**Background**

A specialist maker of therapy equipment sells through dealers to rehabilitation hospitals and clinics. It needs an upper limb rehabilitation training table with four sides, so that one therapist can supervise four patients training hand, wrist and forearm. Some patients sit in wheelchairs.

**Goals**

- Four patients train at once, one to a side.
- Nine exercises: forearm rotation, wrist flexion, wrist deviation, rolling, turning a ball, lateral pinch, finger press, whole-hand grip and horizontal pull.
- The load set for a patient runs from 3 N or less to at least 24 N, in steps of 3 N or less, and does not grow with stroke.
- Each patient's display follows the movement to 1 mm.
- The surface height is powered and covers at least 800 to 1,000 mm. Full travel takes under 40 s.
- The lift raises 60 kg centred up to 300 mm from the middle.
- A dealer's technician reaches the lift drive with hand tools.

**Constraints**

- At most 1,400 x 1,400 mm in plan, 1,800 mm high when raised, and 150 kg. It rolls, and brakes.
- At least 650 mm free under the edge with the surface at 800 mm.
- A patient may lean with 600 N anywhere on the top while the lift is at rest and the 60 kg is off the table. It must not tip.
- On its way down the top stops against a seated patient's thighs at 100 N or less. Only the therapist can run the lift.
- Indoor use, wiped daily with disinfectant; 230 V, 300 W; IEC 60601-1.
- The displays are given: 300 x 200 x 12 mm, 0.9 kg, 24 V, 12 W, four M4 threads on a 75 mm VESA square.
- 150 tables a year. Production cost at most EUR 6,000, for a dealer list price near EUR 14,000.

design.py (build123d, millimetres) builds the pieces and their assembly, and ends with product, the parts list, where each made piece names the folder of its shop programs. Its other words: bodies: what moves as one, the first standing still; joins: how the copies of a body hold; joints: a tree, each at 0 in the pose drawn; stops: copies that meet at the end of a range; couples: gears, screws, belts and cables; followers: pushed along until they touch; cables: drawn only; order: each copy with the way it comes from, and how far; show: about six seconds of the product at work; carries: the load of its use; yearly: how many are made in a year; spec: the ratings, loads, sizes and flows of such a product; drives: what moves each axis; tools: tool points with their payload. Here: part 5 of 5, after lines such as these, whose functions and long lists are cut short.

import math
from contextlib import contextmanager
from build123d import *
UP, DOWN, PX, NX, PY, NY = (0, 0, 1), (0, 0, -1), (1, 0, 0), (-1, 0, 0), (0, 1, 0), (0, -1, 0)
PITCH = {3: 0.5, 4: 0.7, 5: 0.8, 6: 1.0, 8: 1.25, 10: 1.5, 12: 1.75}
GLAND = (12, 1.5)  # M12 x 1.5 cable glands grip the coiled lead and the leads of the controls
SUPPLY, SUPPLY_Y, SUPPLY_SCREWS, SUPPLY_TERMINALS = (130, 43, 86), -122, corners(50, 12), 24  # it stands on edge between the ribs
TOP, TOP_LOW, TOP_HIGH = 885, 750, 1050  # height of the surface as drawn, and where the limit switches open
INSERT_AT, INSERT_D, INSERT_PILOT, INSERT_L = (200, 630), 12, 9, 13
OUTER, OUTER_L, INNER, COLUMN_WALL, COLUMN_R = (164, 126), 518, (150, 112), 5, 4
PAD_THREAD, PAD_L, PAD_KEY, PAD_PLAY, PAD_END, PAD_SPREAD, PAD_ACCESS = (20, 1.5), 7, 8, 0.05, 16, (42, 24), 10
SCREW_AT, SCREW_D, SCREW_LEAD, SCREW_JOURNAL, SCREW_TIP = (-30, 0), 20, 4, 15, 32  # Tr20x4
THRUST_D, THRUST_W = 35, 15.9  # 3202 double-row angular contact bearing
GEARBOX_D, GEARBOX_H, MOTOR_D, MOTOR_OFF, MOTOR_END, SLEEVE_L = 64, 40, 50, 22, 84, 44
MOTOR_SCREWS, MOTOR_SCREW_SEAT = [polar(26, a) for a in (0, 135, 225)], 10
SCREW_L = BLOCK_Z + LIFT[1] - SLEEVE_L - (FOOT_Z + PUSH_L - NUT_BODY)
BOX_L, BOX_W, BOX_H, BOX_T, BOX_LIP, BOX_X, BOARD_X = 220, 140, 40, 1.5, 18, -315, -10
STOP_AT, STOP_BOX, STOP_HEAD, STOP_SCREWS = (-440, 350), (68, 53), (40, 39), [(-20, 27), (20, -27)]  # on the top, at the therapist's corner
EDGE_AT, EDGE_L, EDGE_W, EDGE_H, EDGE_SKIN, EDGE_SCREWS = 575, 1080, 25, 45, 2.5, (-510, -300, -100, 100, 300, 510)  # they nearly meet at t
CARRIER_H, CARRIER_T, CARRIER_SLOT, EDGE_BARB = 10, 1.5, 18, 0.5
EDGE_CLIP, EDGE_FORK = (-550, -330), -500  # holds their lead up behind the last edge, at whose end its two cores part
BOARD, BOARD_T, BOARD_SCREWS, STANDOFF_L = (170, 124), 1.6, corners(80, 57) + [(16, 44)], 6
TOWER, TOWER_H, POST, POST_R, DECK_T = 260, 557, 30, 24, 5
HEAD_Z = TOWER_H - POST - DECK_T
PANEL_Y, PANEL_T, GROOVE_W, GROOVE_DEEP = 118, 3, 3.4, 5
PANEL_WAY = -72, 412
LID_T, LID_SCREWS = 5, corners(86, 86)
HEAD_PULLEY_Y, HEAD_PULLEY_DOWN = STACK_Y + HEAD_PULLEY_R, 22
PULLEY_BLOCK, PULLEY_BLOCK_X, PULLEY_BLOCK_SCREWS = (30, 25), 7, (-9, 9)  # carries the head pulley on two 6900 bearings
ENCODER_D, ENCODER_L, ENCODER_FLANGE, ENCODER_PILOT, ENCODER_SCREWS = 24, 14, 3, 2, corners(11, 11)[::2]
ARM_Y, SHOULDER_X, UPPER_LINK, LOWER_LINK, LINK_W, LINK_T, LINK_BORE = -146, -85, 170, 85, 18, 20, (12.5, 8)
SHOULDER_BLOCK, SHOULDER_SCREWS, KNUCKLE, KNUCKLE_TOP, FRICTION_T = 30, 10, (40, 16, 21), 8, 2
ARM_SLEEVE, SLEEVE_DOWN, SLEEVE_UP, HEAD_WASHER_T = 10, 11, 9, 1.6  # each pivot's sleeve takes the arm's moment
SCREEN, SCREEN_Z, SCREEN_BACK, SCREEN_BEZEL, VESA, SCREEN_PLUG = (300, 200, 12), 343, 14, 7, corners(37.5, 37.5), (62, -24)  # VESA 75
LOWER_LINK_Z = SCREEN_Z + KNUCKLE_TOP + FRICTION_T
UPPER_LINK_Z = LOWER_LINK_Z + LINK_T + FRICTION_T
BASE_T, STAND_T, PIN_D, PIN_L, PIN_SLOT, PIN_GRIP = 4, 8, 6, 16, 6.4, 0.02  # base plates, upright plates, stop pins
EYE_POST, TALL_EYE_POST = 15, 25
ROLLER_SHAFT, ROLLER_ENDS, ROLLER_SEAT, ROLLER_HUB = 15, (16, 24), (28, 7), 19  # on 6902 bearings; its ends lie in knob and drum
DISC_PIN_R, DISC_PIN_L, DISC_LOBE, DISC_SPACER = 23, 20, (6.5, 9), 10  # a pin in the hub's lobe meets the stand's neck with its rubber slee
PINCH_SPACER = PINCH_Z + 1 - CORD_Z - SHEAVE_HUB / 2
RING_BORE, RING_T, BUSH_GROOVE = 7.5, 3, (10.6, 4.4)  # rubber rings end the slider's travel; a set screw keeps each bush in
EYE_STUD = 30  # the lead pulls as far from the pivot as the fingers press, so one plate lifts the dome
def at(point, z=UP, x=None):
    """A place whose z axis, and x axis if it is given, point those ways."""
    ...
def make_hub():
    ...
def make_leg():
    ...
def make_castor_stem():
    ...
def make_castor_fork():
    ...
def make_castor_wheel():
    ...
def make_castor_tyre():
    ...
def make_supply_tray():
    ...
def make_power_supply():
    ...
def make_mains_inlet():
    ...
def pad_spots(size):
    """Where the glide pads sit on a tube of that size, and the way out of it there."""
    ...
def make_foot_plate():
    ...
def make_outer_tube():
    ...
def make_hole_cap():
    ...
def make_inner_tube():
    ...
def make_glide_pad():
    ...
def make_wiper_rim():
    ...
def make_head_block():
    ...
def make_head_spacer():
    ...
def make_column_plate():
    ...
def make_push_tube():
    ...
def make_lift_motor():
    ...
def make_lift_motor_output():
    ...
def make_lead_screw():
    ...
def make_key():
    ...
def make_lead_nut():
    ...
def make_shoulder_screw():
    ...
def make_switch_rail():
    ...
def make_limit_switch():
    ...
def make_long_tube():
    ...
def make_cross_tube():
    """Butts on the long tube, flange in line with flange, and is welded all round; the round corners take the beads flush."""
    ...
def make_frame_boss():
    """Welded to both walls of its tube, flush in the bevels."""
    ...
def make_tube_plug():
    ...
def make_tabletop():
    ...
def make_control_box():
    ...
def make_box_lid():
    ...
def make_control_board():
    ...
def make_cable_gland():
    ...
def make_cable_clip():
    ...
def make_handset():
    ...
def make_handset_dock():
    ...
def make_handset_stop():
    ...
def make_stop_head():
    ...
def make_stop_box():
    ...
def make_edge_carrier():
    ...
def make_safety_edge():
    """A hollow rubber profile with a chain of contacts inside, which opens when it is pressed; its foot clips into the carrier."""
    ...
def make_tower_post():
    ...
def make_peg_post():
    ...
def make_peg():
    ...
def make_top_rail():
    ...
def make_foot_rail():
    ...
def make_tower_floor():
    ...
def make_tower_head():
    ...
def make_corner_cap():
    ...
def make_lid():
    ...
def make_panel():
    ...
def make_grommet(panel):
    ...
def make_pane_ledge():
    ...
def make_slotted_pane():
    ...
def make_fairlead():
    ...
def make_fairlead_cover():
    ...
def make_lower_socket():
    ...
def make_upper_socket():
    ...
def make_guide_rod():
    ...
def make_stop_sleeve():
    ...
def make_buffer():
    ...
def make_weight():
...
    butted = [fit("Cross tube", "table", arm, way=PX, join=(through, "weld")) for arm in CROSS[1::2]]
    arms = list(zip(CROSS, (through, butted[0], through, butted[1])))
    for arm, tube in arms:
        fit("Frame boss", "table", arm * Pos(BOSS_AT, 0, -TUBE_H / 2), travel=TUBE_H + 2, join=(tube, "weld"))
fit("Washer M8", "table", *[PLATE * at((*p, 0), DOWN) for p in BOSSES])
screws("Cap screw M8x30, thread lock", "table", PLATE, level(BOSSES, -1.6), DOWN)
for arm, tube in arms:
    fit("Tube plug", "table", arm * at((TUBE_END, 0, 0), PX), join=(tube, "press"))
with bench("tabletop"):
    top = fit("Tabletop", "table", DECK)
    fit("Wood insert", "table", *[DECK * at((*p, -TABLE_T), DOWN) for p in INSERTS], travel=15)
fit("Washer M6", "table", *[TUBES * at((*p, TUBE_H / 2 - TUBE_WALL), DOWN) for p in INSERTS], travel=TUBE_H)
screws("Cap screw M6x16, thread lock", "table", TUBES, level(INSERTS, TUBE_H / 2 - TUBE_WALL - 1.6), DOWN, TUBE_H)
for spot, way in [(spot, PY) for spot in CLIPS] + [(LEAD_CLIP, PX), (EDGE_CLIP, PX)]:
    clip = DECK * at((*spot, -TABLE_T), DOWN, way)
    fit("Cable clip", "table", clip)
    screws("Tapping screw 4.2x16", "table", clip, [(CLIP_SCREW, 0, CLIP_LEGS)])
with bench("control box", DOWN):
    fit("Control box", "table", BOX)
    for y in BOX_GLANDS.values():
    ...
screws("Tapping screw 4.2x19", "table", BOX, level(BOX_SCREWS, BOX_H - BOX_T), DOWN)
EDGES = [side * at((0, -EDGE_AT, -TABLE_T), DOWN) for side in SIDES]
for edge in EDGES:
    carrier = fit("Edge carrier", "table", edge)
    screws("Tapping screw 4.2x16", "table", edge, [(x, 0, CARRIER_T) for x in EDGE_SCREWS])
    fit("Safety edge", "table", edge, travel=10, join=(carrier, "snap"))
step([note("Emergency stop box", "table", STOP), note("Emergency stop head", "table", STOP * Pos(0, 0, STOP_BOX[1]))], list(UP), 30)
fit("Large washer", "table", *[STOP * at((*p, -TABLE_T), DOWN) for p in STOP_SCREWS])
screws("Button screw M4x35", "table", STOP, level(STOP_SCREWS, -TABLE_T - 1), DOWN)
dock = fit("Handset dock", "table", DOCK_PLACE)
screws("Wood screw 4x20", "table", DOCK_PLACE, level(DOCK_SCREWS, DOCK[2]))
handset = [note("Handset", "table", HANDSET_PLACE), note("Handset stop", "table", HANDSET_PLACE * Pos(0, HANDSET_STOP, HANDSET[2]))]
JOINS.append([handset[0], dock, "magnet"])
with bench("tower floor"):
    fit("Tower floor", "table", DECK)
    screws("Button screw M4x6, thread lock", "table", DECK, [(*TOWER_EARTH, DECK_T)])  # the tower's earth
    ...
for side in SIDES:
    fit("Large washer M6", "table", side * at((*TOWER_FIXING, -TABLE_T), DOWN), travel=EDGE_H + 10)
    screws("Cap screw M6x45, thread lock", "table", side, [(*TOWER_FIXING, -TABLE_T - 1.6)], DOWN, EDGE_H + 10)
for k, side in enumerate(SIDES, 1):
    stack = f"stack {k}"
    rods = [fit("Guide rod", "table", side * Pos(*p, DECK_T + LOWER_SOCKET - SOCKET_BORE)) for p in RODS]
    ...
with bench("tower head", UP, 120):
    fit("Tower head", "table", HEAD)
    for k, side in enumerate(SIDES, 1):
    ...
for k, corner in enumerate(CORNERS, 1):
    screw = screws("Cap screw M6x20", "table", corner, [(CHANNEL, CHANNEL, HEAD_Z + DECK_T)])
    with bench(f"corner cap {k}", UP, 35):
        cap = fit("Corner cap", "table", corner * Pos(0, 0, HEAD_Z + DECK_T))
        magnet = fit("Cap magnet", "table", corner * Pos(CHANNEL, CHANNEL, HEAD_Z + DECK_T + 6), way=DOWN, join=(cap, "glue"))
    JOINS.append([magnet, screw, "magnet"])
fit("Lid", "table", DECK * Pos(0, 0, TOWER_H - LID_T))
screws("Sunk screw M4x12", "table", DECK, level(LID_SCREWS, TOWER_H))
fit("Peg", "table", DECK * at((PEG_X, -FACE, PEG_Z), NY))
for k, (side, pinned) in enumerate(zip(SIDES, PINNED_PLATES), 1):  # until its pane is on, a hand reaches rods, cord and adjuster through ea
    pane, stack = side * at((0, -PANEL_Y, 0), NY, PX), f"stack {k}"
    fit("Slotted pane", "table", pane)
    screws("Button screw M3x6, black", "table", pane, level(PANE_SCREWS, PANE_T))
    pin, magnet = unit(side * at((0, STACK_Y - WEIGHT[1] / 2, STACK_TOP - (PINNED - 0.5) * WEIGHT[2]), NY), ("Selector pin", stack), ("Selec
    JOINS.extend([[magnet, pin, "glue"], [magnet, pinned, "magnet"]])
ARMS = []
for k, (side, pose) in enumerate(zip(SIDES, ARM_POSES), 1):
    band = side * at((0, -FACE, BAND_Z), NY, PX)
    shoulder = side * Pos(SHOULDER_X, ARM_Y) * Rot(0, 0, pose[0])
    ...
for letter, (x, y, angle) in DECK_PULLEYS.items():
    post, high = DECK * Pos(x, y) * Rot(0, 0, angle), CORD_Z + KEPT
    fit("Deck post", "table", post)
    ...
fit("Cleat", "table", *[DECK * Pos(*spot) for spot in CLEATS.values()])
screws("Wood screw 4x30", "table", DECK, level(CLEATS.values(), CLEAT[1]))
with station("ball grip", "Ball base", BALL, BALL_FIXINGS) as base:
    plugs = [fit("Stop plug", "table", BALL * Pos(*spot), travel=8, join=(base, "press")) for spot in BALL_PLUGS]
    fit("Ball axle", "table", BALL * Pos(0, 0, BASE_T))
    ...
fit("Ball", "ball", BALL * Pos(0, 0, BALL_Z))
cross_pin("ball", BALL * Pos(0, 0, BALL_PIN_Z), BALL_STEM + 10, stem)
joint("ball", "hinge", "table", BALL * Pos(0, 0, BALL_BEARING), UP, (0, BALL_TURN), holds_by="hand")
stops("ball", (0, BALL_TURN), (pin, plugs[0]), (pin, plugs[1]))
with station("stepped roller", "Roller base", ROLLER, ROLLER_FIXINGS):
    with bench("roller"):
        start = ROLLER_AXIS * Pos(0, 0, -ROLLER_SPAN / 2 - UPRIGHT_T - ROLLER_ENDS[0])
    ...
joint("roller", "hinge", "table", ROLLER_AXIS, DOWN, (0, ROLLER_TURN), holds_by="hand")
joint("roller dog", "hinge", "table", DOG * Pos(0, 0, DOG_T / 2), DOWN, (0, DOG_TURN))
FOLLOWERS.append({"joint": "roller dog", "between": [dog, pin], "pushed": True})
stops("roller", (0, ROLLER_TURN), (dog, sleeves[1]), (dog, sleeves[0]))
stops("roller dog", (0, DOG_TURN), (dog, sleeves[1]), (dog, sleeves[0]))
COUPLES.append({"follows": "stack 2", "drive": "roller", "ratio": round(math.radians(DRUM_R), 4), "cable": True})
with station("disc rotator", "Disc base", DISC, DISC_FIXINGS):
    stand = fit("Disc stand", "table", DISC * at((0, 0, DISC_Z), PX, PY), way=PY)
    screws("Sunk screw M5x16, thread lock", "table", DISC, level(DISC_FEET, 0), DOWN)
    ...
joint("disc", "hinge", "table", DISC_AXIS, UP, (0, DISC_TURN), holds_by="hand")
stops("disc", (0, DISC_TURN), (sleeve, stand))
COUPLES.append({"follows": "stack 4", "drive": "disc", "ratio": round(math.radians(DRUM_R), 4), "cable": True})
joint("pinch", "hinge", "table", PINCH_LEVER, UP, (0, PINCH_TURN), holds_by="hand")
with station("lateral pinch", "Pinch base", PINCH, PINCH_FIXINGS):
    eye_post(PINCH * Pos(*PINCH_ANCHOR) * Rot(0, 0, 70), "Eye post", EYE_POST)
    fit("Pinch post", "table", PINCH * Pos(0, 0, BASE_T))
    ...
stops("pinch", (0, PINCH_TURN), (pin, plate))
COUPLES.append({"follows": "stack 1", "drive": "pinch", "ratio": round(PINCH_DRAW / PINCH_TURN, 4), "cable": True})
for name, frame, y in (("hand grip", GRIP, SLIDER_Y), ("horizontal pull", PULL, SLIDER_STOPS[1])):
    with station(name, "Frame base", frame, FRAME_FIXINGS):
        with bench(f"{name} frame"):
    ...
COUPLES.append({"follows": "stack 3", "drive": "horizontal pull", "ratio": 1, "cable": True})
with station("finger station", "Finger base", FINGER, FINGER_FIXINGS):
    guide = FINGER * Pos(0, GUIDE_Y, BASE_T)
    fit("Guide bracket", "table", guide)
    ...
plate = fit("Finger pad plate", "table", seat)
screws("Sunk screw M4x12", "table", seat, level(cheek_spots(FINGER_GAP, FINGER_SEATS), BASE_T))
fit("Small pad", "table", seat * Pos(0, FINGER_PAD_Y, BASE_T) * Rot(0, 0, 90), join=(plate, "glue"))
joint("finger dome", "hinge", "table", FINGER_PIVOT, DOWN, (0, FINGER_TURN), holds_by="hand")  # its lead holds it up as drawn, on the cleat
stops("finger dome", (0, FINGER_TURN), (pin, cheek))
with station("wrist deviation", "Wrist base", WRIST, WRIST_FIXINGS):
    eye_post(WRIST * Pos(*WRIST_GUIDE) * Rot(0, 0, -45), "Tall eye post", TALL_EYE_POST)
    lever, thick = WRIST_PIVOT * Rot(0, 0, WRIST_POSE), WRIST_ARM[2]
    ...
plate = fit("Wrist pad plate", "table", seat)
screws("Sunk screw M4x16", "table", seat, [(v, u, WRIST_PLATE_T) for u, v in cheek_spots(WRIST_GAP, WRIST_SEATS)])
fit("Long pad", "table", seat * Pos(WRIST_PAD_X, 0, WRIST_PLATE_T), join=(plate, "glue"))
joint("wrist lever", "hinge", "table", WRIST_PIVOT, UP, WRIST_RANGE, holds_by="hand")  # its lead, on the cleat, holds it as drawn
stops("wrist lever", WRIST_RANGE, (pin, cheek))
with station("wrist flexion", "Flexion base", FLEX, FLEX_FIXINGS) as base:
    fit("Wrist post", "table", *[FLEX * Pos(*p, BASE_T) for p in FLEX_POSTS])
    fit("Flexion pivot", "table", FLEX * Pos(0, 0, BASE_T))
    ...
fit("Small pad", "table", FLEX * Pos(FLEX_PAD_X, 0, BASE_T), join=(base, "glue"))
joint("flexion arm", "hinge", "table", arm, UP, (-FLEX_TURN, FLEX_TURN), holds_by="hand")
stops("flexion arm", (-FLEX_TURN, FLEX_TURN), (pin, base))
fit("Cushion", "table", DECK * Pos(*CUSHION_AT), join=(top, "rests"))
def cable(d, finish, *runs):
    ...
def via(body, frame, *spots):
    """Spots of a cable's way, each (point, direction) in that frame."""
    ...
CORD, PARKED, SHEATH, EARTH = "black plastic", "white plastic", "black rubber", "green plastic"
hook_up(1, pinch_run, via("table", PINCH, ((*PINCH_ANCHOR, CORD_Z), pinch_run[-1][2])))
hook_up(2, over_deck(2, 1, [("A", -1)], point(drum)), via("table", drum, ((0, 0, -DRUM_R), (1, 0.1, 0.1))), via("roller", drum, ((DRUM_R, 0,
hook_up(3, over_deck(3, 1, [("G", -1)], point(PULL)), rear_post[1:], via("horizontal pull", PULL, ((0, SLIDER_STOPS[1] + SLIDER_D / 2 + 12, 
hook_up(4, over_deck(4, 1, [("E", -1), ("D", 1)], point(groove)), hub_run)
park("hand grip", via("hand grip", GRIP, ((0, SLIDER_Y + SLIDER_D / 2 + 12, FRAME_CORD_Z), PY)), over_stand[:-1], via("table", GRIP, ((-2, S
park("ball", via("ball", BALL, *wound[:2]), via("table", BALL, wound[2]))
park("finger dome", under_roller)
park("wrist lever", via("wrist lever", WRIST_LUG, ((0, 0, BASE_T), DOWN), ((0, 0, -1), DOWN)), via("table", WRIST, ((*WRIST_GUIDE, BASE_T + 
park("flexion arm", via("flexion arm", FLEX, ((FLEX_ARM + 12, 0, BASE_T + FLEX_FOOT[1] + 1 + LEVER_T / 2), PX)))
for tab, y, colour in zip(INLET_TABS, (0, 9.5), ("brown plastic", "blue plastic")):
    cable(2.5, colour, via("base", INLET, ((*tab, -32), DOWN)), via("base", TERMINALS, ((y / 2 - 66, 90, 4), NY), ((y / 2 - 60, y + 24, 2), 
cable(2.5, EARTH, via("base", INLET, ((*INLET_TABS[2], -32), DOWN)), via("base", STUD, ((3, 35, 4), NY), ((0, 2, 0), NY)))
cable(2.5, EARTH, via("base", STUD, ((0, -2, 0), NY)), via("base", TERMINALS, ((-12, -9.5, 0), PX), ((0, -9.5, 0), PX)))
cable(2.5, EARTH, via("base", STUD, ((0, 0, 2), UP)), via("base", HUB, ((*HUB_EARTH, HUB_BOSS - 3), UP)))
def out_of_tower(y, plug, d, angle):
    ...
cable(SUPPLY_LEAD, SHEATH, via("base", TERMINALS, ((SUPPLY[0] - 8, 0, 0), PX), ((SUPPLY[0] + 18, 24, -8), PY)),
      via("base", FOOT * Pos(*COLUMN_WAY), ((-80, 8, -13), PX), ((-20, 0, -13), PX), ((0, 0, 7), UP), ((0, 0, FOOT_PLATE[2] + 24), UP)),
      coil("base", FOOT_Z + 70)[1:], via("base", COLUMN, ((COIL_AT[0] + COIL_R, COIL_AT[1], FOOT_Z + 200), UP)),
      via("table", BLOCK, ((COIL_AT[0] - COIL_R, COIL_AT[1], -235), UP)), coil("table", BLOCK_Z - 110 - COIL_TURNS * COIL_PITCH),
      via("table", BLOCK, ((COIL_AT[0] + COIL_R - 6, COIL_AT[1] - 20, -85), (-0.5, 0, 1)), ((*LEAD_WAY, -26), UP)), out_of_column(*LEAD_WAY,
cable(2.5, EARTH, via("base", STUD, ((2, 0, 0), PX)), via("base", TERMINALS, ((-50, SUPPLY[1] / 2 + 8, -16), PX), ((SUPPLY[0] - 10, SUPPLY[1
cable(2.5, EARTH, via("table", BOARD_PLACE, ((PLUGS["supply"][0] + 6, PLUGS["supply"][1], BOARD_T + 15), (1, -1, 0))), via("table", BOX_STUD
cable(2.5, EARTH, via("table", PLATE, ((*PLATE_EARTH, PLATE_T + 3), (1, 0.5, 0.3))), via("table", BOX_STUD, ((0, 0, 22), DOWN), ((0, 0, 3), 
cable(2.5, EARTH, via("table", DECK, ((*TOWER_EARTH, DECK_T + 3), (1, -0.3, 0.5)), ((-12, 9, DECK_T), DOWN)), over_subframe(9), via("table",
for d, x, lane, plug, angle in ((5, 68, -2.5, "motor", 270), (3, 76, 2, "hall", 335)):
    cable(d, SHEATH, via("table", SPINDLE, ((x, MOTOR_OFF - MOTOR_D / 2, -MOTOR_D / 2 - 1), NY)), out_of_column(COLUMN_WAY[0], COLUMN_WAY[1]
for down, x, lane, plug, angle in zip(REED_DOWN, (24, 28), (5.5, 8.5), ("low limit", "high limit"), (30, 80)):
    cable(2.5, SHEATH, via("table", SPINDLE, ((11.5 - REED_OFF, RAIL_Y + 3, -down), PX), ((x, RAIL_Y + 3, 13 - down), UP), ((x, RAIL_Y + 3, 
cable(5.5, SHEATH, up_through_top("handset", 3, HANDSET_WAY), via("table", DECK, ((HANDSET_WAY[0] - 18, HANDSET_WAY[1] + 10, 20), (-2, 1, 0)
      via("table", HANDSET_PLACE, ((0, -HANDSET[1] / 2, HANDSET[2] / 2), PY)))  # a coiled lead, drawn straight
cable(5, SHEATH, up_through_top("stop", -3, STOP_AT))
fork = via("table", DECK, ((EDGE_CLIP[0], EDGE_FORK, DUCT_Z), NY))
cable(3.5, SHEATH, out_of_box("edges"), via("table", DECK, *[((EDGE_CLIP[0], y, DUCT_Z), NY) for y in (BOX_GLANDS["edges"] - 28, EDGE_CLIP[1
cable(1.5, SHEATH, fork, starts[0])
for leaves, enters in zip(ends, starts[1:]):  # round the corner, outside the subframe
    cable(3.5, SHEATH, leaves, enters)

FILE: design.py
cable(1.5, SHEATH, fork, via("table", EDGES[-1], ((EDGE_L / 2 + 20, -(EDGE_AT + EDGE_CLIP[0]) / 2, CARRIER_H), PY), ((EDGE_L / 2, 0, 2 * CARRIER_H), NX)))
for k, (side, (names, shoulder, elbow, back), lane) in enumerate(zip(SIDES, ARMS, (-15, -5, 15, 5)), 1):
    encoder_back = PULLEY_BLOCK_X + PULLEY_BLOCK[1] + ENCODER_L
    cable(3, SHEATH, via("table", side, ((encoder_back, HEAD_PULLEY_Y, HEAD_Z - HEAD_PULLEY_DOWN), PX), ((encoder_back + 12, HEAD_PULLEY_Y + 10, HEAD_Z - 40), (0, 1, -1)), ((14, -14, HEAD_Z - 130), DOWN)),
          out_of_tower(lane - 2.5, f"encoder {k}", 3, 90 * k + 90))
    over = UPPER_LINK_Z + LINK_T + 2.5
    cable(4, SHEATH, via(names["tilt"], back, ((SCREEN_PLUG[0] + 10, SCREEN_PLUG[1], -7), PX)), via(names["elbow"], elbow, ((30, 0, LOWER_LINK_Z + 14), UP)),
          via(names["shoulder"], shoulder, ((UPPER_LINK - 2, 0, over + 10), NX), ((UPPER_LINK - 50, 0, over), NX), ((60, 0, over), NX)),
          via("table", side, ((PANEL_WAY[0], -PANEL_Y - 6, PANEL_WAY[1]), PY), ((PANEL_WAY[0], 8 - PANEL_Y, PANEL_WAY[1]), PY), ((-40, -44, PANEL_WAY[1] - 30), (1, 1.4, -1.4)), ((-12, -12, 260), DOWN)),
          out_of_tower(lane + 2.5, f"screen {k}", 4, 90 * k + 135))


# ================================================================ pieces
AL, AL_PROFILE, AL_SHEET, AL_CAST = "aluminium 6061-T6", "aluminium 6063-T6", "aluminium 5052-H32", "aluminium A356"
STEEL, SHEET, INOX, INOX_BAR, SHAFT, POM = "mild steel S235", "steel DC01", "stainless steel 304", "stainless steel 303", "hardened shaft steel", "acetal (POM)"
GREY, PALE, WHITE, TEAL = "#c4c4c8 paint", "#e2e2e2 paint", "#f4f4f4 paint", "#4cc4bc plastic"
AL_STRONG, FRAME_STEEL, ALLOY = "aluminium 7075-T6", "structural steel S355", "alloy steel 42CrMo4"  # the alloy bar is bought quenched and tempered
SILVER, BRIGHT, BLACK, BLACK_METAL = "aluminium", "stainless steel", "#2a2a2c plastic", "#2a2a2c paint"

MADE = {
    (AL_CAST, GREY): ["Hub", "Leg"],
    (AL_PROFILE, PALE): ["Outer tube"],
    (AL_PROFILE, SILVER): ["Inner tube", "Tower post", "Peg post", "Top rail", "Foot rail"],
    (AL_SHEET, SILVER): ["Switch rail"],
    (AL, SILVER): ["Head block", "Head spacer", "Push tube", "Tower floor", "Tower head", "Fairlead", "Lower socket", "Upper socket", "Head pulley", "Shoulder block", "Upper link", "Lower link",
                   "Knuckle", "Roller upright", "Drum upright", "Disc stand", "Disc", "Disc grip", "Pinch post", "Pinch head", "Pinch lever", "Frame post", "Sheave stand", "Finger cheek", "Finger pad plate",
                   "Finger hub", "Dome arm", "Guide roller", "Wrist cheek", "Wrist pad plate", "Wrist hub", "Wrist strut", "Wrist arm", "Cord arm", "Flexion arm", "Foot plate",
                   "Pulley block", "Pulley spacer", "Band plate"],
    (AL, BLACK_METAL): ["Ball stem", "Roller drum", "Disc hub", "Frame grip", "Slider", "Handle", "Wrist post"],
    (AL_STRONG, SILVER): ["Band"],
    (AL_STRONG, BLACK_METAL): ["Pinch rod"],
    (ALLOY, "zinc steel"): ["Arm sleeve", "Axle spacer", "Ball axle", "Disc axle", "Pinch pivot", "Flexion pivot"],
    (FRAME_STEEL, GREY): ["Long tube", "Cross tube", "Frame boss", "Column plate"],
    (STEEL, "blackened steel"): ["Weight", "Top weight"],
    (SHEET, "zinc steel"): ["Supply tray", "Screen bracket"],
    (SHEET, GREY): ["Control box", "Box lid"],
    (SHAFT, "chrome"): ["Guide rod", "Frame rod", "Roller shaft"],
    (INOX, BRIGHT): ["Sheave bracket", "Keeper", "Sheave keeper", "Ball base", "Ball plate", "Roller base", "Disc base", "Pinch base", "Pinch plate", "Frame base", "Finger base",
                     "Guide bracket", "Wrist base", "Roller dog", "Flexion base"],
    (INOX_BAR, BRIGHT): ["Selector stem", "Ball post", "Finger axle", "Wrist axle", "Counterweight"],
    (POM, BLACK): ["Deck post", "Grip 54", "Grip 42", "Grip 32", "Grip 24", "Roller knob", "Ball", "Dome", "Wrist handle"],
    (POM, "white plastic"): ["Glide pad", "Wiper rim", "Slider bush"],
    ("acrylic", "#262628 plastic"): ["Panel", "Pane ledge"],
    ("acrylic", "#48484a plastic"): ["Slotted pane"],
    (AL, "#48484a paint"): ["Fairlead cover"],
    (AL, "#6a9a98 paint"): ["Lid"],
    ("PA12", "#c8c8ca paint"): ["Corner cap"],
    ("rubber NBR", "black rubber"): ["Buffer", "Stop sleeve", "Stop plug"],
    ("foam", TEAL): ["Small pad", "Long pad", "Cushion"],  # polyurethane with an integral, wipe-clean skin
    ("MDF", WHITE): ["Tabletop"],
    ("FR4", "green plastic"): ["Control board"],
}
PIECES = {name: {"folder": name.lower().replace(" ", "_"), "material": material, "finish": finish} for (material, finish), names in MADE.items() for name in names}


def thread(male, d, start, end, pitch=None):
    return {"male": male, "d": d, "pitch": pitch or PITCH[d], "from": start, "to": end}


def bought(name, material, finish, grams, *threads):
    return {"bought": name, "material": material, "finish": finish, "grams": grams, **({"threads": list(threads)} if threads else {})}


CASTOR = "twin-wheel medical castor 75, M12 x 25, brake, 100 kg"
MOTOR = "worm gear motor 24 V 6.5 A, 135 rpm, 5 N m, 25:1, hollow shaft 15, with wrap spring brake, Hall encoder, thermal cut-out and suppression"
LEAD_SCREW = "lead screw Tr20x4 with machined end and bronze flange nut"
THRUST = "double-row angular contact ball bearing 3202-2RS, 15 x 35 x 15.9"
STOP_STATION = "emergency stop station 68 x 68, 40 mm latching head, 1 NC, 3 A, rear entry"
CONTROL = "lift handset with two hold-to-run switches, latching emergency stop 1 NC, key lock, magnet in its back and 2.5 m coiled lead"
PANEL_PC = "touch screen panel computer 13.3 inch, 24 V 12 W, RS-485, VESA 75"
STANDARD = {"Cap screw": "ISO4762", "Button screw": "ISO7380", "Sunk screw": "ISO10642", "Set screw": "ISO4026", "Wood screw": "WOOD", "Tapping screw": "TAPPING",
            "Lock nut": "ISO10511", "Dome nut": "DIN1587", "Nut": "ISO4032", "Washer": "ISO7089", "Friction washer": "NYLON"}
PIECES |= {name: {"bought": f"{code} {name[len(kind) + 1:].split(',')[0]}"} for name in PLACES for kind, code in STANDARD.items() if name.startswith(kind + " ")}
PIECES |= {name: {"bought": f"BEARING {name.split()[1]}"} for name in PLACES if name.startswith("Bearing ")}
PIECES |= {
    "Castor stem": bought(CASTOR, "steel", "zinc steel", 60, thread(True, 12, (0, 0, 0), (0, 0, 25))),
    "Castor fork": bought(CASTOR, "PA6", "#3a3a3c plastic", 130),
    "Castor wheel": bought(CASTOR, "PA6", "#e0e0e0 plastic", 90),
    "Castor tyre": bought(CASTOR, "TPU", "#28282a plastic", 35),
    "Power supply": bought("enclosed medical power supply 24 V 350 W, 14.6 A, 130 x 43 x 86, IEC 60601-1, 2 x MOPP, touch current under 0.1 mA", "aluminium", SILVER, 650, *[thread(False, 4, (*p, 0), (*p, 5)) for p in SUPPLY_SCREWS]),
    "Mains inlet": bought("mains inlet socket IEC C14, 250 V 10 A, two-pole switch, two fuses T4 A H, snaps into 2 mm", "PA6", "black plastic", 32),
    "Lift motor": bought(MOTOR, "steel", "zinc steel", 1200, *[thread(False, 5, (*p, 0), (*p, -12)) for p in MOTOR_SCREWS]),
    "Lift motor output": bought(MOTOR, "steel", "steel", 90),
    "Lead screw": bought(LEAD_SCREW, "steel", "steel", 800, thread(True, 12, (0, 0, THRUST_W - 0.5), (0, 0, SCREW_TIP)), thread(False, 8, (0, 0, -SLEEVE_L - SCREW_L), (0, 0, 18 - SLEEVE_L - SCREW_L))),
    "Lead nut": bought(LEAD_SCREW, "bronze", "bronze", 170),
    "Shoulder screw": bought("shoulder screw 6 x 30, M5, ISO 7379, 12.9", "alloy steel 12.9", "blackened steel", 10.4, thread(True, 5, (0, 0, -2.4), (0, 0, -9.5))),
    "Hole cap": bought("cover cap for a 10 mm hole, 4 deep, head 13", "polyethylene", "#e2e2e2 plastic", 0.2) | {"flexible": True},
    "Key": bought("parallel key DIN 6885 B 5 x 5 x 25", "steel", "steel", 5),
    "Stop washer": bought("large washer ISO 7093 M8, 8.4 x 24 x 2", "steel", "zinc steel", 6),
    "Large washer": bought("large washer ISO 7093 M5, 5.3 x 15 x 1", "steel", "zinc steel", 1.2),
    "Large washer M6": bought("large washer ISO 7093 M6, 6.4 x 18 x 1.6", "steel", "zinc steel", 2.8),
    "Small washer": bought("small washer ISO 7092 M3, 3.2 x 6 x 0.5", "steel", "zinc steel", 0.08),
    "Magnet": {"bought": "MAGNET 6x3"},
    "Cap magnet": {"bought": "MAGNET 10x3"},
    "Cable gland": {"bought": "GLAND M12"},
    "Cable clip": bought("P-clip 13 mm, band 12 wide, rubber-lined steel, M5", "steel", "zinc steel", 7.5),
    "Grommet": bought("rubber grommet for a 20 mm hole, 20 x 15, 3 mm panel", "rubber", "black rubber", 2.17) | {"flexible": True},
    "Box grommet": bought("rubber grommet for a 20 mm hole, 20 x 15, 1.5 mm panel", "rubber", "black rubber", 1.9) | {"flexible": True},
    "Eye post": bought("hexagon standoff M4 x 15", "brass", "nickel", 4, thread(False, 4, (0, 0, 0), (0, 0, EYE_POST))),
    "Eye stud": bought("hexagon standoff M4 x 30, male and female", "brass", "nickel", 10.5, thread(True, 4, (0, 0, 0), (0, 0, -6)), thread(False, 4, (0, 0, EYE_STUD), (0, 0, EYE_STUD - 8))),
    "Rail stay": bought("hexagon standoff M4 x 15", "brass", "nickel", 4, thread(False, 4, (0, 0, 0), (0, 0, EYE_POST))),
    "Tall eye post": bought("hexagon standoff M4 x 25", "brass", "nickel", 7, thread(False, 4, (0, 0, 0), (0, 0, TALL_EYE_POST))),
    "Sheave spacer": bought("spacer sleeve 5.3 x 10 x 15", "aluminium", SILVER, 2.3),
    "Short sheave spacer": bought("spacer sleeve 5.3 x 10 x 10", "aluminium", SILVER, 1.5),
    "Limit switch": bought("reed proximity switch 23 x 14 x 6, normally closed, 24 V 0.5 A", "PA6", "black plastic", 4),
    "Wood insert": bought("threaded insert for wood M6 x 13, flush", "zinc alloy", "zinc", 2, thread(False, 6, (0, 0, -4), (0, 0, -INSERT_L)), thread(True, INSERT_D, (0, 0, 0), (0, 0, -INSERT_L), -3.5)),
    "Handset": bought(CONTROL, "ABS", "#d8d8da plastic", 140),
    "Handset stop": bought(CONTROL, "PA6", "red plastic", 10),
    "Handset dock": bought("steel dock for a magnetic handset, 36 x 90", "steel", "zinc steel", 72),
    "Gland nut": bought("lock nut M12 x 1.5 for a cable gland", "brass", "nickel", 2, thread(False, GLAND[0], (0, 0, 0), (0, 0, 3), GLAND[1])),
    "Tube plug": bought("tube end plug or cap, plug for tube 60 x 40 x 1-2.5", "polyethylene", "black plastic", 16),
    "Bearing 3202 inner ring": bought(THRUST, "bearing steel", "steel", 22),
    "Bearing 3202 outer ring": bought(THRUST, "bearing steel", "steel", 44),
    "Emergency stop box": bought(STOP_STATION, "ABS", "yellow plastic", 100, *[thread(False, 4, (*p, 0), (*p, 12)) for p in STOP_SCREWS]),
    "Emergency stop head": bought(STOP_STATION, "PA6", "red plastic", 28),
    "Edge carrier": bought("aluminium carrier rail 25 x 10 for a safety edge, 1080 long", "aluminium", SILVER, 182),
    "Safety edge": bought("safety edge 25 x 45, 1080 long, normally closed contact chain 24 V 0.5 A, opens at 50 N, 20 mm overtravel", "rubber EPDM", "black rubber", 459),
    "Board standoff": bought("hexagon standoff M3 x 6", "brass", "nickel", 1, thread(False, 3, (0, 0, 0), (0, 0, STANDOFF_L))),
    "Lid standoff": bought("hexagon standoff M4 x 25", "brass", "nickel", 7, thread(False, 4, (0, 0, 0), (0, 0, POST - LID_T))),
    "Weight bush": bought("plain bush 8 x 10 x 10, plastic", "POM", "white plastic", 0.4),
    "Flanged bush": bought("flanged plain bush 8 x 10 x 5.5, flange 15, plastic", "PA6", "dark grey plastic", 0.4),
    "Spring pin": bought("spring pin ISO 8752 4 x 30", "spring steel", "blackened steel", 2),
    "Short spring pin": bought("spring pin ISO 8752 4 x 22", "spring steel", "blackened steel", 1.5),
    "Long spring pin": bought("spring pin ISO 8752 4 x 40", "spring steel", "blackened steel", 2.7),
    "Selector pin": bought("weight selector pin 5 x 32 with knob and ring magnet", "steel", "black plastic", 11),
    "Selector magnet": bought("weight selector pin 5 x 32 with knob and ring magnet", "neodymium magnet", "nickel", 1),
    "Cord adjuster": bought("swaged cord end with adjusting thread M5, for 1.5 mm wire", INOX, BRIGHT, 7, thread(True, 5, (0, 0, -9), (0, 0, 8))),
    "Cord eye": bought("eye screw M4 x 6", INOX, BRIGHT, 3, thread(True, 4, (0, 0, 0), (0, 0, -6))),
    "Cord end": bought("swaged ball end with eye, for 1.5 mm wire", INOX, BRIGHT, 4),
    "Lead hook": bought("wire snap hook with cord lock, for a 1.5 mm lead", "PA6", "black plastic", 2),
    "Cleat": bought("round cord cleat 22 x 12, for a 4 mm screw", "PA6", "#f4f4f4 plastic", 3),
    "Flexion bush": bought("flanged plain bush 12 x 14 x 7, flange 20, steel-backed PTFE", "steel", "steel", 3.5),
    "Encoder": bought("contactless magnetic rotary encoder, 12 bit absolute, 5 V, PWM output, flange 30", "PA6", "black plastic", 12),
    "Encoder magnet": bought("magnet screw M6 x 8, diametric, with locking patch", INOX, BRIGHT, 7, thread(True, 6, (0, 0, 0), (0, 0, -8))),
    "Sheave": bought("nylon sheave 34 x 10 on a sealed ball bearing, bore 5", "PA6", "#1e1e20 plastic", 11),
    "Sheave hub": bought("nylon sheave 34 x 10 on a sealed ball bearing, bore 5", "steel", "steel", 5),
    "Deck sheave": bought("nylon sheave 42 x 12 on a sealed ball bearing, bore 5", "PA6", "#1e1e20 plastic", 18),
    "Deck sheave hub": bought("nylon sheave 42 x 12 on a sealed ball bearing, bore 5", "steel", "steel", 5),
    "Screen": bought(PANEL_PC, "ABS", "#222224 plastic", 700, *[thread(False, 4, (*p, 0), (*p, 7)) for p in VESA]),
    "Screen glass": bought(PANEL_PC, "glass", "#7c9cb4 plastic", 160),
    "Screen corner": bought(PANEL_PC, "ABS", "#e8e8e8 plastic", 1),
    "Screen tab": bought(PANEL_PC, "ABS", "#e8e8e8 plastic", 1.4),
    "Peg": bought("plastic peg 10 x 22 with a stud M4 x 6", "PA6", "black plastic", 2.5, thread(True, 4, (0, 0, 0), (0, 0, -6))),
    "Short stop pin": bought("hardened dowel pin 6 m6 x 12, steel, ISO 8734", "hardened steel", "steel", 2.6),
    "Stop pin": bought("hardened dowel pin 6 m6 x 16, steel, ISO 8734", "hardened steel", "steel", 3.5),
    "Long stop pin": bought("hardened dowel pin 6 m6 x 24, steel, ISO 8734", "hardened steel", "steel", 5.3),
    "Disc stop pin": bought("hardened dowel pin 6 m6 x 20, steel, ISO 8734", "hardened steel", "steel", 4.4),
    "Stop ring": {"bought": f"ORING {RING_BORE}x{RING_T}"},
}
PIECES["Button screw M3x6, black"]["finish"] = "blackened steel"
PIECES["Glide pad"]["threads"] = [thread(True, PAD_THREAD[0], (0, 0, 0), (0, 0, PAD_L), PAD_THREAD[1])]
for name, size, z in (("Outer tube", OUTER, OUTER_L - PAD_END), ("Inner tube", INNER, PAD_END)):
    PIECES[name]["threads"] = [thread(False, PAD_THREAD[0], (*spot, z), point(at((*spot, z), way), (0, 0, -COLUMN_WALL)), PAD_THREAD[1]) for spot, way in pad_spots(size)]


def copies(name, piece):
    return [place * piece for place in PLACES[name]]


if __name__ == "__main__":
    assembly = Compound(children=[
        *copies("Hub", make_hub()),  # Hub
        *copies("Leg", make_leg()),  # Leg
        *copies("Castor stem", make_castor_stem()),  # Castor stem
        *copies("Castor fork", make_castor_fork()),  # Castor fork
        *copies("Castor wheel", make_castor_wheel()),  # Castor wheel
        *copies("Castor tyre", make_castor_tyre()),  # Castor tyre
        *copies("Outer tube", make_outer_tube()),  # Outer tube
        *copies("Hole cap", make_hole_cap()),  # Hole cap
        *copies("Glide pad", make_glide_pad()),  # Glide pad
        *copies("Inner tube", make_inner_tube()),  # Inner tube
        *copies("Wiper rim", make_wiper_rim()),  # Wiper rim
        *copies("Head block", make_head_block()),  # Head block
        *copies("Head spacer", make_head_spacer()),  # Head spacer
        *copies("Bearing 3202 inner ring", make_bearing_ring(SCREW_JOURNAL, THRUST_D, THRUST_W, outer=False)),  # Bearing 3202 inner ring
        *copies("Bearing 3202 outer ring", make_bearing_ring(SCREW_JOURNAL, THRUST_D, THRUST_W, outer=True)),  # Bearing 3202 outer ring
        *copies("Lift motor", make_lift_motor()),  # Lift motor
        *copies("Lift motor output", make_lift_motor_output()),  # Lift motor output
        *copies("Lead screw", make_lead_screw()),  # Lead screw
        *copies("Lead nut", make_lead_nut()),  # Lead nut
        *copies("Shoulder screw", make_shoulder_screw()),  # Shoulder screw
        *copies("Key", make_key()),  # Key
        *copies("Stop washer", make_ring(8.4, 24, 2)),  # Stop washer
        *copies("Push tube", make_push_tube()),  # Push tube
        *copies("Magnet", make_ring(0, 6, 3)),  # Magnet
        *copies("Cable gland", make_cable_gland()),  # Cable gland
        *copies("Switch rail", make_switch_rail()),  # Switch rail
        *copies("Rail stay", make_standoff(4, 7, EYE_POST)),  # Rail stay
        *copies("Limit switch", make_limit_switch()),  # Limit switch
        *copies("Foot plate", make_foot_plate()),  # Foot plate
        *copies("Buffer", make_buffer()),  # Buffer
        *copies("Supply tray", make_supply_tray()),  # Supply tray
        *copies("Power supply", make_power_supply()),  # Power supply
        *copies("Mains inlet", make_mains_inlet()),  # Mains inlet
        *copies("Column plate", make_column_plate()),  # Column plate
        *copies("Long tube", make_long_tube()),  # Long tube
        *copies("Cross tube", make_cross_tube()),  # Cross tube
        *copies("Frame boss", make_frame_boss()),  # Frame boss
        *copies("Tube plug", make_tube_plug()),  # Tube plug
        *copies("Tabletop", make_tabletop()),  # Tabletop
        *copies("Wood insert", make_wood_insert()),  # Wood insert
        *copies("Control box", make_control_box()),  # Control box
        *copies("Box lid", make_box_lid()),  # Box lid
        *copies("Box grommet", make_grommet(BOX_T)),  # Box grommet
        *copies("Gland nut", make_standoff(GLAND[0], 15, 3)),  # Gland nut
        *copies("Handset dock", make_handset_dock()),  # Handset dock
        *copies("Handset", make_handset()),  # Handset
        *copies("Handset stop", make_handset_stop()),  # Handset stop
        *copies("Emergency stop box", make_stop_box()),  # Emergency stop box
        *copies("Emergency stop head", make_stop_head()),  # Emergency stop head
        *copies("Edge carrier", make_edge_carrier()),  # Edge carrier
        *copies("Safety edge", make_safety_edge()),  # Safety edge
        *copies("Board standoff", make_standoff(3, 5.5, STANDOFF_L)),  # Board standoff
        *copies("Control board", make_control_board()),  # Control board
        *copies("Cable clip", make_cable_clip()),  # Cable clip
        *copies("Tower floor", make_tower_floor()),  # Tower floor
        *copies("Foot rail", make_foot_rail()),  # Foot rail
        *copies("Fairlead", make_fairlead()),  # Fairlead
        *copies("Sheave hub", make_sheave_hub()),  # Sheave hub
        *copies("Sheave", make_sheave()),  # Sheave
        *copies("Fairlead cover", make_fairlead_cover()),  # Fairlead cover
        *copies("Sheave bracket", make_sheave_bracket()),  # Sheave bracket
        *copies("Sheave keeper", make_sheave_keeper()),  # Sheave keeper
        *copies("Lower socket", make_lower_socket()),  # Lower socket
        *copies("Tower post", make_tower_post()),  # Tower post
        *copies("Peg post", make_peg_post()),  # Peg post
        *copies("Peg", make_peg()),  # Peg
        *copies("Guide rod", make_guide_rod()),  # Guide rod
        *copies("Weight", make_weight()),  # Weight
        *copies("Weight bush", make_weight_bush()),  # Weight bush
        *copies("Top weight", make_top_weight()),  # Top weight
        *copies("Selector stem", make_selector_stem()),  # Selector stem
        *copies("Spring pin", make_spring_pin("Spring pin")),  # Spring pin
        *copies("Cord adjuster", make_cord_adjuster()),  # Cord adjuster
        *copies("Cord end", make_cord_end()),  # Cord end
        *copies("Lead hook", make_lead_hook()),  # Lead hook
        *copies("Cleat", make_cleat()),  # Cleat
        *copies("Panel", make_panel()),  # Panel
        *copies("Pane ledge", make_pane_ledge()),  # Pane ledge
        *copies("Slotted pane", make_slotted_pane()),  # Slotted pane
        *copies("Grommet", make_grommet(PANEL_T)),  # Grommet
        *copies("Selector pin", make_selector_pin()),  # Selector pin
        *copies("Selector magnet", make_ring(5.05, 8, 3)),  # Selector magnet
        *copies("Tower head", make_tower_head()),  # Tower head
        *copies("Top rail", make_top_rail()),  # Top rail
        *copies("Pulley spacer", make_pulley_spacer()),  # Pulley spacer
        *copies("Pulley block", make_pulley_block()),  # Pulley block
        *copies("Encoder", make_encoder()),  # Encoder
        *copies("Encoder magnet", make_encoder_magnet()),  # Encoder magnet
        *copies("Head pulley", make_head_pulley()),  # Head pulley
        *copies("Upper socket", make_upper_socket()),  # Upper socket
        *copies("Lid standoff", make_standoff(4, 7, POST - LID_T)),  # Lid standoff
        *copies("Corner cap", make_corner_cap()),  # Corner cap
        *copies("Cap magnet", make_ring(0, 10, 3)),  # Cap magnet
        *copies("Lid", make_lid()),  # Lid
        *copies("Band", make_band()),  # Band
        *copies("Band plate", make_band_plate()),  # Band plate
        *copies("Shoulder block", make_shoulder_block()),  # Shoulder block
        *copies("Arm sleeve", make_arm_sleeve()),  # Arm sleeve
        *copies("Screen", make_screen()),  # Screen
        *copies("Screen glass", make_screen_glass()),  # Screen glass
        *copies("Screen corner", make_screen_corner()),  # Screen corner
        *copies("Screen tab", make_screen_tab()),  # Screen tab
        *copies("Screen bracket", make_screen_bracket()),  # Screen bracket
        *copies("Knuckle", make_knuckle()),  # Knuckle
        *copies("Lower link", make_lower_link()),  # Lower link
        *copies("Upper link", make_upper_link()),  # Upper link
        *copies("Deck post", make_deck_post()),  # Deck post
        *copies("Deck sheave hub", make_sheave_hub()),  # Deck sheave hub
        *copies("Deck sheave", make_deck_sheave()),  # Deck sheave
        *copies("Keeper", make_keeper()),  # Keeper
        *copies("Small washer", make_ring(3.2, 6, 0.5)),  # Small washer
        *copies("Large washer", make_ring(5.3, 15, 1)),  # Large washer
        *copies("Large washer M6", make_ring(6.4, 18, 1.6)),  # Large washer M6
        *copies("Ball base", make_ball_base()),  # Ball base
        *copies("Ball axle", make_ball_axle()),  # Ball axle
        *copies("Ball stem", make_ball_stem()),  # Ball stem
        *copies("Bearing 6900 inner ring", make_bearing_ring(10, 22, 6, outer=False)),  # Bearing 6900 inner ring
        *copies("Bearing 6900 outer ring", make_bearing_ring(10, 22, 6, outer=True)),  # Bearing 6900 outer ring
        *copies("Axle spacer", make_axle_spacer()),  # Axle spacer
        *copies("Stop pin", make_ring(0, PIN_D, PIN_L, 0.5)),  # Stop pin
        *copies("Cord eye", make_cord_eye()),  # Cord eye
        *copies("Ball post", make_ball_post()),  # Ball post
        *copies("Ball plate", make_ball_plate()),  # Ball plate
        *copies("Ball", make_ball()),  # Ball
        *copies("Long spring pin", make_spring_pin("Long spring pin")),  # Long spring pin
        *copies("Short spring pin", make_spring_pin("Short spring pin")),  # Short spring pin
        *copies("Stop plug", make_stop_plug()),  # Stop plug
        *copies("Roller base", make_roller_base()),  # Roller base
        *copies("Roller shaft", make_roller_shaft()),  # Roller shaft
        *copies("Grip 54", make_grip_54()),  # Grip 54
        *copies("Grip 42", make_grip_42()),  # Grip 42
        *copies("Grip 32", make_grip_32()),  # Grip 32
        *copies("Grip 24", make_grip_24()),  # Grip 24
        *copies("Roller upright", make_roller_upright()),  # Roller upright
        *copies("Drum upright", make_drum_upright()),  # Drum upright
        *copies("Bearing 6902 inner ring", make_bearing_ring(ROLLER_SHAFT, *ROLLER_SEAT, outer=False)),  # Bearing 6902 inner ring
        *copies("Bearing 6902 outer ring", make_bearing_ring(ROLLER_SHAFT, *ROLLER_SEAT, outer=True)),  # Bearing 6902 outer ring
        *copies("Stop sleeve", make_stop_sleeve()),  # Stop sleeve
        *copies("Bearing 6001 inner ring", make_bearing_ring(12, 28, 8, outer=False)),  # Bearing 6001 inner ring
        *copies("Bearing 6001 outer ring", make_bearing_ring(12, 28, 8, outer=True)),  # Bearing 6001 outer ring
        *copies("Roller knob", make_roller_knob()),  # Roller knob
        *copies("Roller drum", make_roller_drum()),  # Roller drum
        *copies("Roller dog", make_roller_dog()),  # Roller dog
        *copies("Short stop pin", make_ring(0, PIN_D, 12, 0.5)),  # Short stop pin
        *copies("Disc base", make_disc_base()),  # Disc base
        *copies("Disc stand", make_disc_stand()),  # Disc stand
        *copies("Disc axle", make_disc_axle()),  # Disc axle
        *copies("Disc hub", make_disc_hub()),  # Disc hub
        *copies("Bearing 6901 inner ring", make_bearing_ring(12, 24, 6, outer=False)),  # Bearing 6901 inner ring
        *copies("Bearing 6901 outer ring", make_bearing_ring(12, 24, 6, outer=True)),  # Bearing 6901 outer ring

        *copies("Disc stop pin", make_ring(0, PIN_D, DISC_PIN_L, 0.5)),  # Disc stop pin
        *copies("Disc", make_disc()),  # Disc
        *copies("Disc grip", make_disc_grip()),  # Disc grip
        *copies("Pinch base", make_pinch_base()),  # Pinch base
        *copies("Pinch post", make_pinch_post()),  # Pinch post
        *copies("Pinch plate", make_pinch_plate()),  # Pinch plate
        *copies("Pinch pivot", make_pinch_pivot()),  # Pinch pivot
        *copies("Pinch head", make_pinch_head()),  # Pinch head
        *copies("Pinch rod", make_pinch_rod()),  # Pinch rod
        *copies("Pinch lever", make_pinch_lever()),  # Pinch lever
        *copies("Sheave spacer", make_ring(5.3, 10, PINCH_SPACER)),  # Sheave spacer
        *copies("Short sheave spacer", make_ring(5.3, 10, DISC_SPACER)),  # Short sheave spacer
        *copies("Flanged bush", make_flanged_bush()),  # Flanged bush
        *copies("Frame base", make_frame_base()),  # Frame base
        *copies("Frame post", make_frame_post()),  # Frame post
        *copies("Frame grip", make_frame_grip()),  # Frame grip
        *copies("Frame rod", make_frame_rod()),  # Frame rod
        *copies("Stop ring", make_stop_ring()),  # Stop ring
        *copies("Slider", make_slider()),  # Slider
        *copies("Slider bush", make_slider_bush()),  # Slider bush
        *copies("Sheave stand", make_sheave_stand()),  # Sheave stand
        *copies("Finger base", make_finger_base()),  # Finger base
        *copies("Guide bracket", make_guide_bracket()),  # Guide bracket
        *copies("Guide roller", make_guide_roller()),  # Guide roller
        *copies("Finger hub", make_finger_hub()),  # Finger hub
        *copies("Eye stud", make_eye_stud()),  # Eye stud
        *copies("Eye post", make_standoff(4, 7, EYE_POST)),  # Eye post
        *copies("Dome arm", make_dome_arm()),  # Dome arm
        *copies("Dome", make_dome()),  # Dome
        *copies("Finger axle", make_finger_axle()),  # Finger axle
        *copies("Finger cheek", make_finger_cheek()),  # Finger cheek
        *copies("Finger pad plate", make_finger_pad_plate()),  # Finger pad plate
        *copies("Small pad", make_small_pad()),  # Small pad
        *copies("Wrist base", make_wrist_base()),  # Wrist base
        *copies("Wrist hub", make_wrist_hub()),  # Wrist hub
        *copies("Wrist arm", make_wrist_arm()),  # Wrist arm
        *copies("Wrist strut", make_wrist_strut()),  # Wrist strut
        *copies("Cord arm", make_cord_arm()),  # Cord arm
        *copies("Counterweight", make_counterweight()),  # Counterweight
        *copies("Tall eye post", make_standoff(4, 7, TALL_EYE_POST)),  # Tall eye post
        *copies("Wrist handle", make_wrist_handle()),  # Wrist handle
        *copies("Handle", make_handle()),  # Handle
        *copies("Wrist axle", make_wrist_axle()),  # Wrist axle
        *copies("Wrist cheek", make_wrist_cheek()),  # Wrist cheek
        *copies("Wrist pad plate", make_wrist_pad_plate()),  # Wrist pad plate
        *copies("Long pad", make_long_pad()),  # Long pad
        *copies("Flexion base", make_flexion_base()),  # Flexion base
        *copies("Wrist post", make_wrist_post()),  # Wrist post
        *copies("Flexion pivot", make_flexion_pivot()),  # Flexion pivot
        *copies("Flexion arm", make_flexion_arm()),  # Flexion arm
        *copies("Flexion bush", make_flexion_bush()),  # Flexion bush
        *copies("Long stop pin", make_ring(0, PIN_D, 24, 0.5)),  # Long stop pin
        *copies("Cushion", make_cushion()),  # Cushion
        *copies("Button screw M3x4", make_button_screw(3, 4)),  # Button screw M3x4
        *copies("Button screw M3x6, black", make_button_screw(3, 6)),  # Button screw M3x6, black
        *copies("Button screw M3x8", make_button_screw(3, 8)),  # Button screw M3x8
        *copies("Button screw M4x10, thread lock", make_button_screw(4, 10)),  # Button screw M4x10, thread lock
        *copies("Button screw M4x12", make_button_screw(4, 12)),  # Button screw M4x12
        *copies("Button screw M4x12, thread lock", make_button_screw(4, 12)),  # Button screw M4x12, thread lock
        *copies("Button screw M4x16, thread lock", make_button_screw(4, 16)),  # Button screw M4x16, thread lock
        *copies("Button screw M4x25, thread lock", make_button_screw(4, 25)),  # Button screw M4x25, thread lock
        *copies("Button screw M4x35", make_button_screw(4, 35)),  # Button screw M4x35
        *copies("Button screw M4x6, thread lock", make_button_screw(4, 6)),  # Button screw M4x6, thread lock
        *copies("Button screw M4x8", make_button_screw(4, 8)),  # Button screw M4x8
        *copies("Button screw M4x8, thread lock", make_button_screw(4, 8)),  # Button screw M4x8, thread lock
        *copies("Button screw M5x12", make_button_screw(5, 12)),  # Button screw M5x12
        *copies("Button screw M5x12, thread lock", make_button_screw(5, 12)),  # Button screw M5x12, thread lock
        *copies("Button screw M5x16, thread lock", make_button_screw(5, 16)),  # Button screw M5x16, thread lock
        *copies("Button screw M5x20, thread lock", make_button_screw(5, 20)),  # Button screw M5x20, thread lock
        *copies("Button screw M5x25, thread lock", make_button_screw(5, 25)),  # Button screw M5x25, thread lock
        *copies("Button screw M5x30", make_button_screw(5, 30)),  # Button screw M5x30
        *copies("Button screw M5x35, thread lock", make_button_screw(5, 35)),  # Button screw M5x35, thread lock
        *copies("Button screw M5x8, thread lock", make_button_screw(5, 8)),  # Button screw M5x8, thread lock
        *copies("Button screw M6x10, thread lock", make_button_screw(6, 10)),  # Button screw M6x10, thread lock
        *copies("Button screw M6x12", make_button_screw(6, 12)),  # Button screw M6x12
        *copies("Button screw M6x20, thread lock", make_button_screw(6, 20)),  # Button screw M6x20, thread lock
        *copies("Button screw M6x25, thread lock", make_button_screw(6, 25)),  # Button screw M6x25, thread lock
        *copies("Button screw M8x16, thread lock", make_button_screw(8, 16)),  # Button screw M8x16, thread lock
        *copies("Cap screw M10x30", make_cap_screw(10, 30)),  # Cap screw M10x30
        *copies("Cap screw M10x70", make_cap_screw(10, 70)),  # Cap screw M10x70
        *copies("Cap screw M3x16, thread lock", make_cap_screw(3, 16)),  # Cap screw M3x16, thread lock
        *copies("Cap screw M4x35", make_cap_screw(4, 35)),  # Cap screw M4x35
        *copies("Cap screw M5x20, thread lock", make_cap_screw(5, 20)),  # Cap screw M5x20, thread lock
        *copies("Cap screw M5x40, thread lock", make_cap_screw(5, 40)),  # Cap screw M5x40, thread lock
        *copies("Cap screw M5x65, thread lock", make_cap_screw(5, 65)),  # Cap screw M5x65, thread lock
        *copies("Cap screw M5x70", make_cap_screw(5, 70)),  # Cap screw M5x70
        *copies("Cap screw M6x16, thread lock", make_cap_screw(6, 16)),  # Cap screw M6x16, thread lock
        *copies("Cap screw M6x20", make_cap_screw(6, 20)),  # Cap screw M6x20
        *copies("Cap screw M6x35, thread lock", make_cap_screw(6, 35)),  # Cap screw M6x35, thread lock
        *copies("Cap screw M6x45, thread lock", make_cap_screw(6, 45)),  # Cap screw M6x45, thread lock
        *copies("Cap screw M6x60, thread lock", make_cap_screw(6, 60)),  # Cap screw M6x60, thread lock
        *copies("Cap screw M8x16, thread lock", make_cap_screw(8, 16)),  # Cap screw M8x16, thread lock
        *copies("Cap screw M8x30, thread lock", make_cap_screw(8, 30)),  # Cap screw M8x30, thread lock
        *copies("Set screw M4x10", make_set_screw(4, 10)),  # Set screw M4x10
        *copies("Set screw M4x4, thread lock", make_set_screw(4, 4)),  # Set screw M4x4, thread lock
        *copies("Sunk screw M3x6, thread lock", make_sunk_screw(3, 6)),  # Sunk screw M3x6, thread lock
        *copies("Sunk screw M4x10, thread lock", make_sunk_screw(4, 10)),  # Sunk screw M4x10, thread lock
        *copies("Sunk screw M4x12", make_sunk_screw(4, 12)),  # Sunk screw M4x12
        *copies("Sunk screw M4x12, thread lock", make_sunk_screw(4, 12)),  # Sunk screw M4x12, thread lock
        *copies("Sunk screw M4x16", make_sunk_screw(4, 16)),  # Sunk screw M4x16
        *copies("Sunk screw M4x8, thread lock", make_sunk_screw(4, 8)),  # Sunk screw M4x8, thread lock
        *copies("Sunk screw M5x12, thread lock", make_sunk_screw(5, 12)),  # Sunk screw M5x12, thread lock
        *copies("Sunk screw M5x16, thread lock", make_sunk_screw(5, 16)),  # Sunk screw M5x16, thread lock
        *copies("Sunk screw M5x20, thread lock", make_sunk_screw(5, 20)),  # Sunk screw M5x20, thread lock
        *copies("Sunk screw M5x30, thread lock", make_sunk_screw(5, 30)),  # Sunk screw M5x30, thread lock
        *copies("Sunk screw M8x30, thread lock", make_sunk_screw(8, 30)),  # Sunk screw M8x30, thread lock
        *copies("Sunk screw M8x70, thread lock", make_sunk_screw(8, 70)),  # Sunk screw M8x70, thread lock
        *copies("Dome nut M5", make_dome_nut()),  # Dome nut M5
        *copies("Friction washer M10", make_ring(10.5, 20, FRICTION_T)),  # Friction washer M10
        *copies("Friction washer M5", make_ring(5.3, 10, 1)),  # Friction washer M5
        *copies("Friction washer M6", make_ring(6.4, 12, HEAD_WASHER_T)),  # Friction washer M6
        *copies("Lock nut M12", make_nut(12, lock=True)),  # Lock nut M12
        *copies("Lock nut M4", make_nut(4, lock=True)),  # Lock nut M4
        *copies("Lock nut M5", make_nut(5, lock=True)),  # Lock nut M5
        *copies("Lock nut M6", make_nut(6, lock=True)),  # Lock nut M6
        *copies("Nut M5", make_nut(5)),  # Nut M5
        *copies("Tapping screw 4.2x16", make_tapping_screw(4.2, 16)),  # Tapping screw 4.2x16
        *copies("Tapping screw 4.2x19", make_tapping_screw(4.2, 19)),  # Tapping screw 4.2x19
        *copies("Washer M5", make_ring(5.3, 10, 1)),  # Washer M5
        *copies("Washer M6", make_ring(6.4, 12, 1.6)),  # Washer M6
        *copies("Washer M8", make_ring(8.4, 16, 1.6)),  # Washer M8
        *copies("Wood screw 4x20", make_wood_screw(4, 20)),  # Wood screw 4x20
        *copies("Wood screw 4x30", make_wood_screw(4, 30)),  # Wood screw 4x30
    ])

product = {
    "name": "Upper limb rehabilitation training table",
    "yearly": 150,
    "pieces": PIECES,
    "bodies": BODIES,
    "joins": JOINS,
    "joints": JOINTS,
    "stops": STOPS,
    "couples": COUPLES,
    "followers": FOLLOWERS,
    # Rails: 230 V, 3 A from the inlet, fused in both leads, to the medical supply (2 x MOPP); earthed at the tray's stud and at the hub.
    #   24 V, 8.7 A and 10.2 A at peak from the 14.6 A supply, by the coiled lead to J1 (12 A); fuses of 7.5 A (lift), 3 A (screens) and 0.5 A (logic).
    #   The lead's third core earths the control box's stud, and from there the column plate with the subframe, and the tower.
    #   5 V, 0.5 A from the converter on the board.
    # Lift motor, 6.5 A, J2 (12 A): main relay K3, reversing relays K1 and K2, MOSFET Q4 and a shunt, all in series.
    #   Q4 starts and stops it softly and holds it to 8 A, so the relays switch without current. A step in the current or in the
    #   Hall speed is a collision: the lift stops and backs off. At rest K1 and K2 short the motor, and its wrap spring holds the screw.
    # Hall encoder: 5 V, two inputs, J3. Limit switches: J4 and J5, each in the coil circuit of its relay and on an input; the lower one homes the count.
    # Four safety edges in series: J16, in the coil circuit of the down relay K2 and on an input. They stop the way down, and the lift then rises 30 mm.
    #   If the top lands on anything else, the nut lifts off, and the motor's current falls to idle, which stops it as well.
    # Two emergency stops in series, on the handset (J14) and on the top (J15). They drop K3, which cuts the motor's 24 V, and K1 and K2 as well.
    #   K3 is read back before each move. The handset's keys, behind its key lock: two inputs, J14.
    # Stack encoders: 5 V, one PWM input each, J6 to J9. Screens: 24 V, 0.5 A each, and RS-485, J10 to J13.
    "cables": CABLES,
    "order": ORDER,
    # 5 N m through a Tr20x4 screw at 33% give 2,590 N, and 3,200 N at the 8 A limit; 135 rpm give 9 mm/s.
    "drives": [{"joint": "lift", "by": motor, "rated": 2500, "peak": 3200, "speed": 9, "brake": True}],
    "tools": [{"on": top, "at": [0, -300, TOP], "payload_kg": 60}],
    "carries": [{"on": [top], "newtons": 600}],
    "show": [
        {"move": {"lift": 150}, "seconds": 1.5},
        {"move": {"roller": 390, "disc": 240, "pinch": 14, "horizontal pull": 125, "hand grip": 56, "ball": 170, "finger dome": 50, "wrist lever": -60, "flexion arm": 60}, "seconds": 1.5},
        {"move": {"roller": 0, "disc": 0, "pinch": 0, "horizontal pull": 0, "hand grip": -60, "ball": 0, "finger dome": 0, "wrist lever": 20, "flexion arm": -60, "screen 1 tilt": -12, "screen 1 swivel": -15}, "seconds": 1.5},
        {"move": {"lift": -100, "roller": 300, "disc": 180, "pinch": 14, "horizontal pull": 90, "hand grip": 40, "ball": 120, "finger dome": 30, "wrist lever": -30, "flexion arm": 0}, "seconds": 2},
    ],
    "spec": {"grams": 118000,
             "volts": 230, "watts": 300, "use": "indoor", "mates": [["Screen bracket-1", "VESA 75"]]},
}
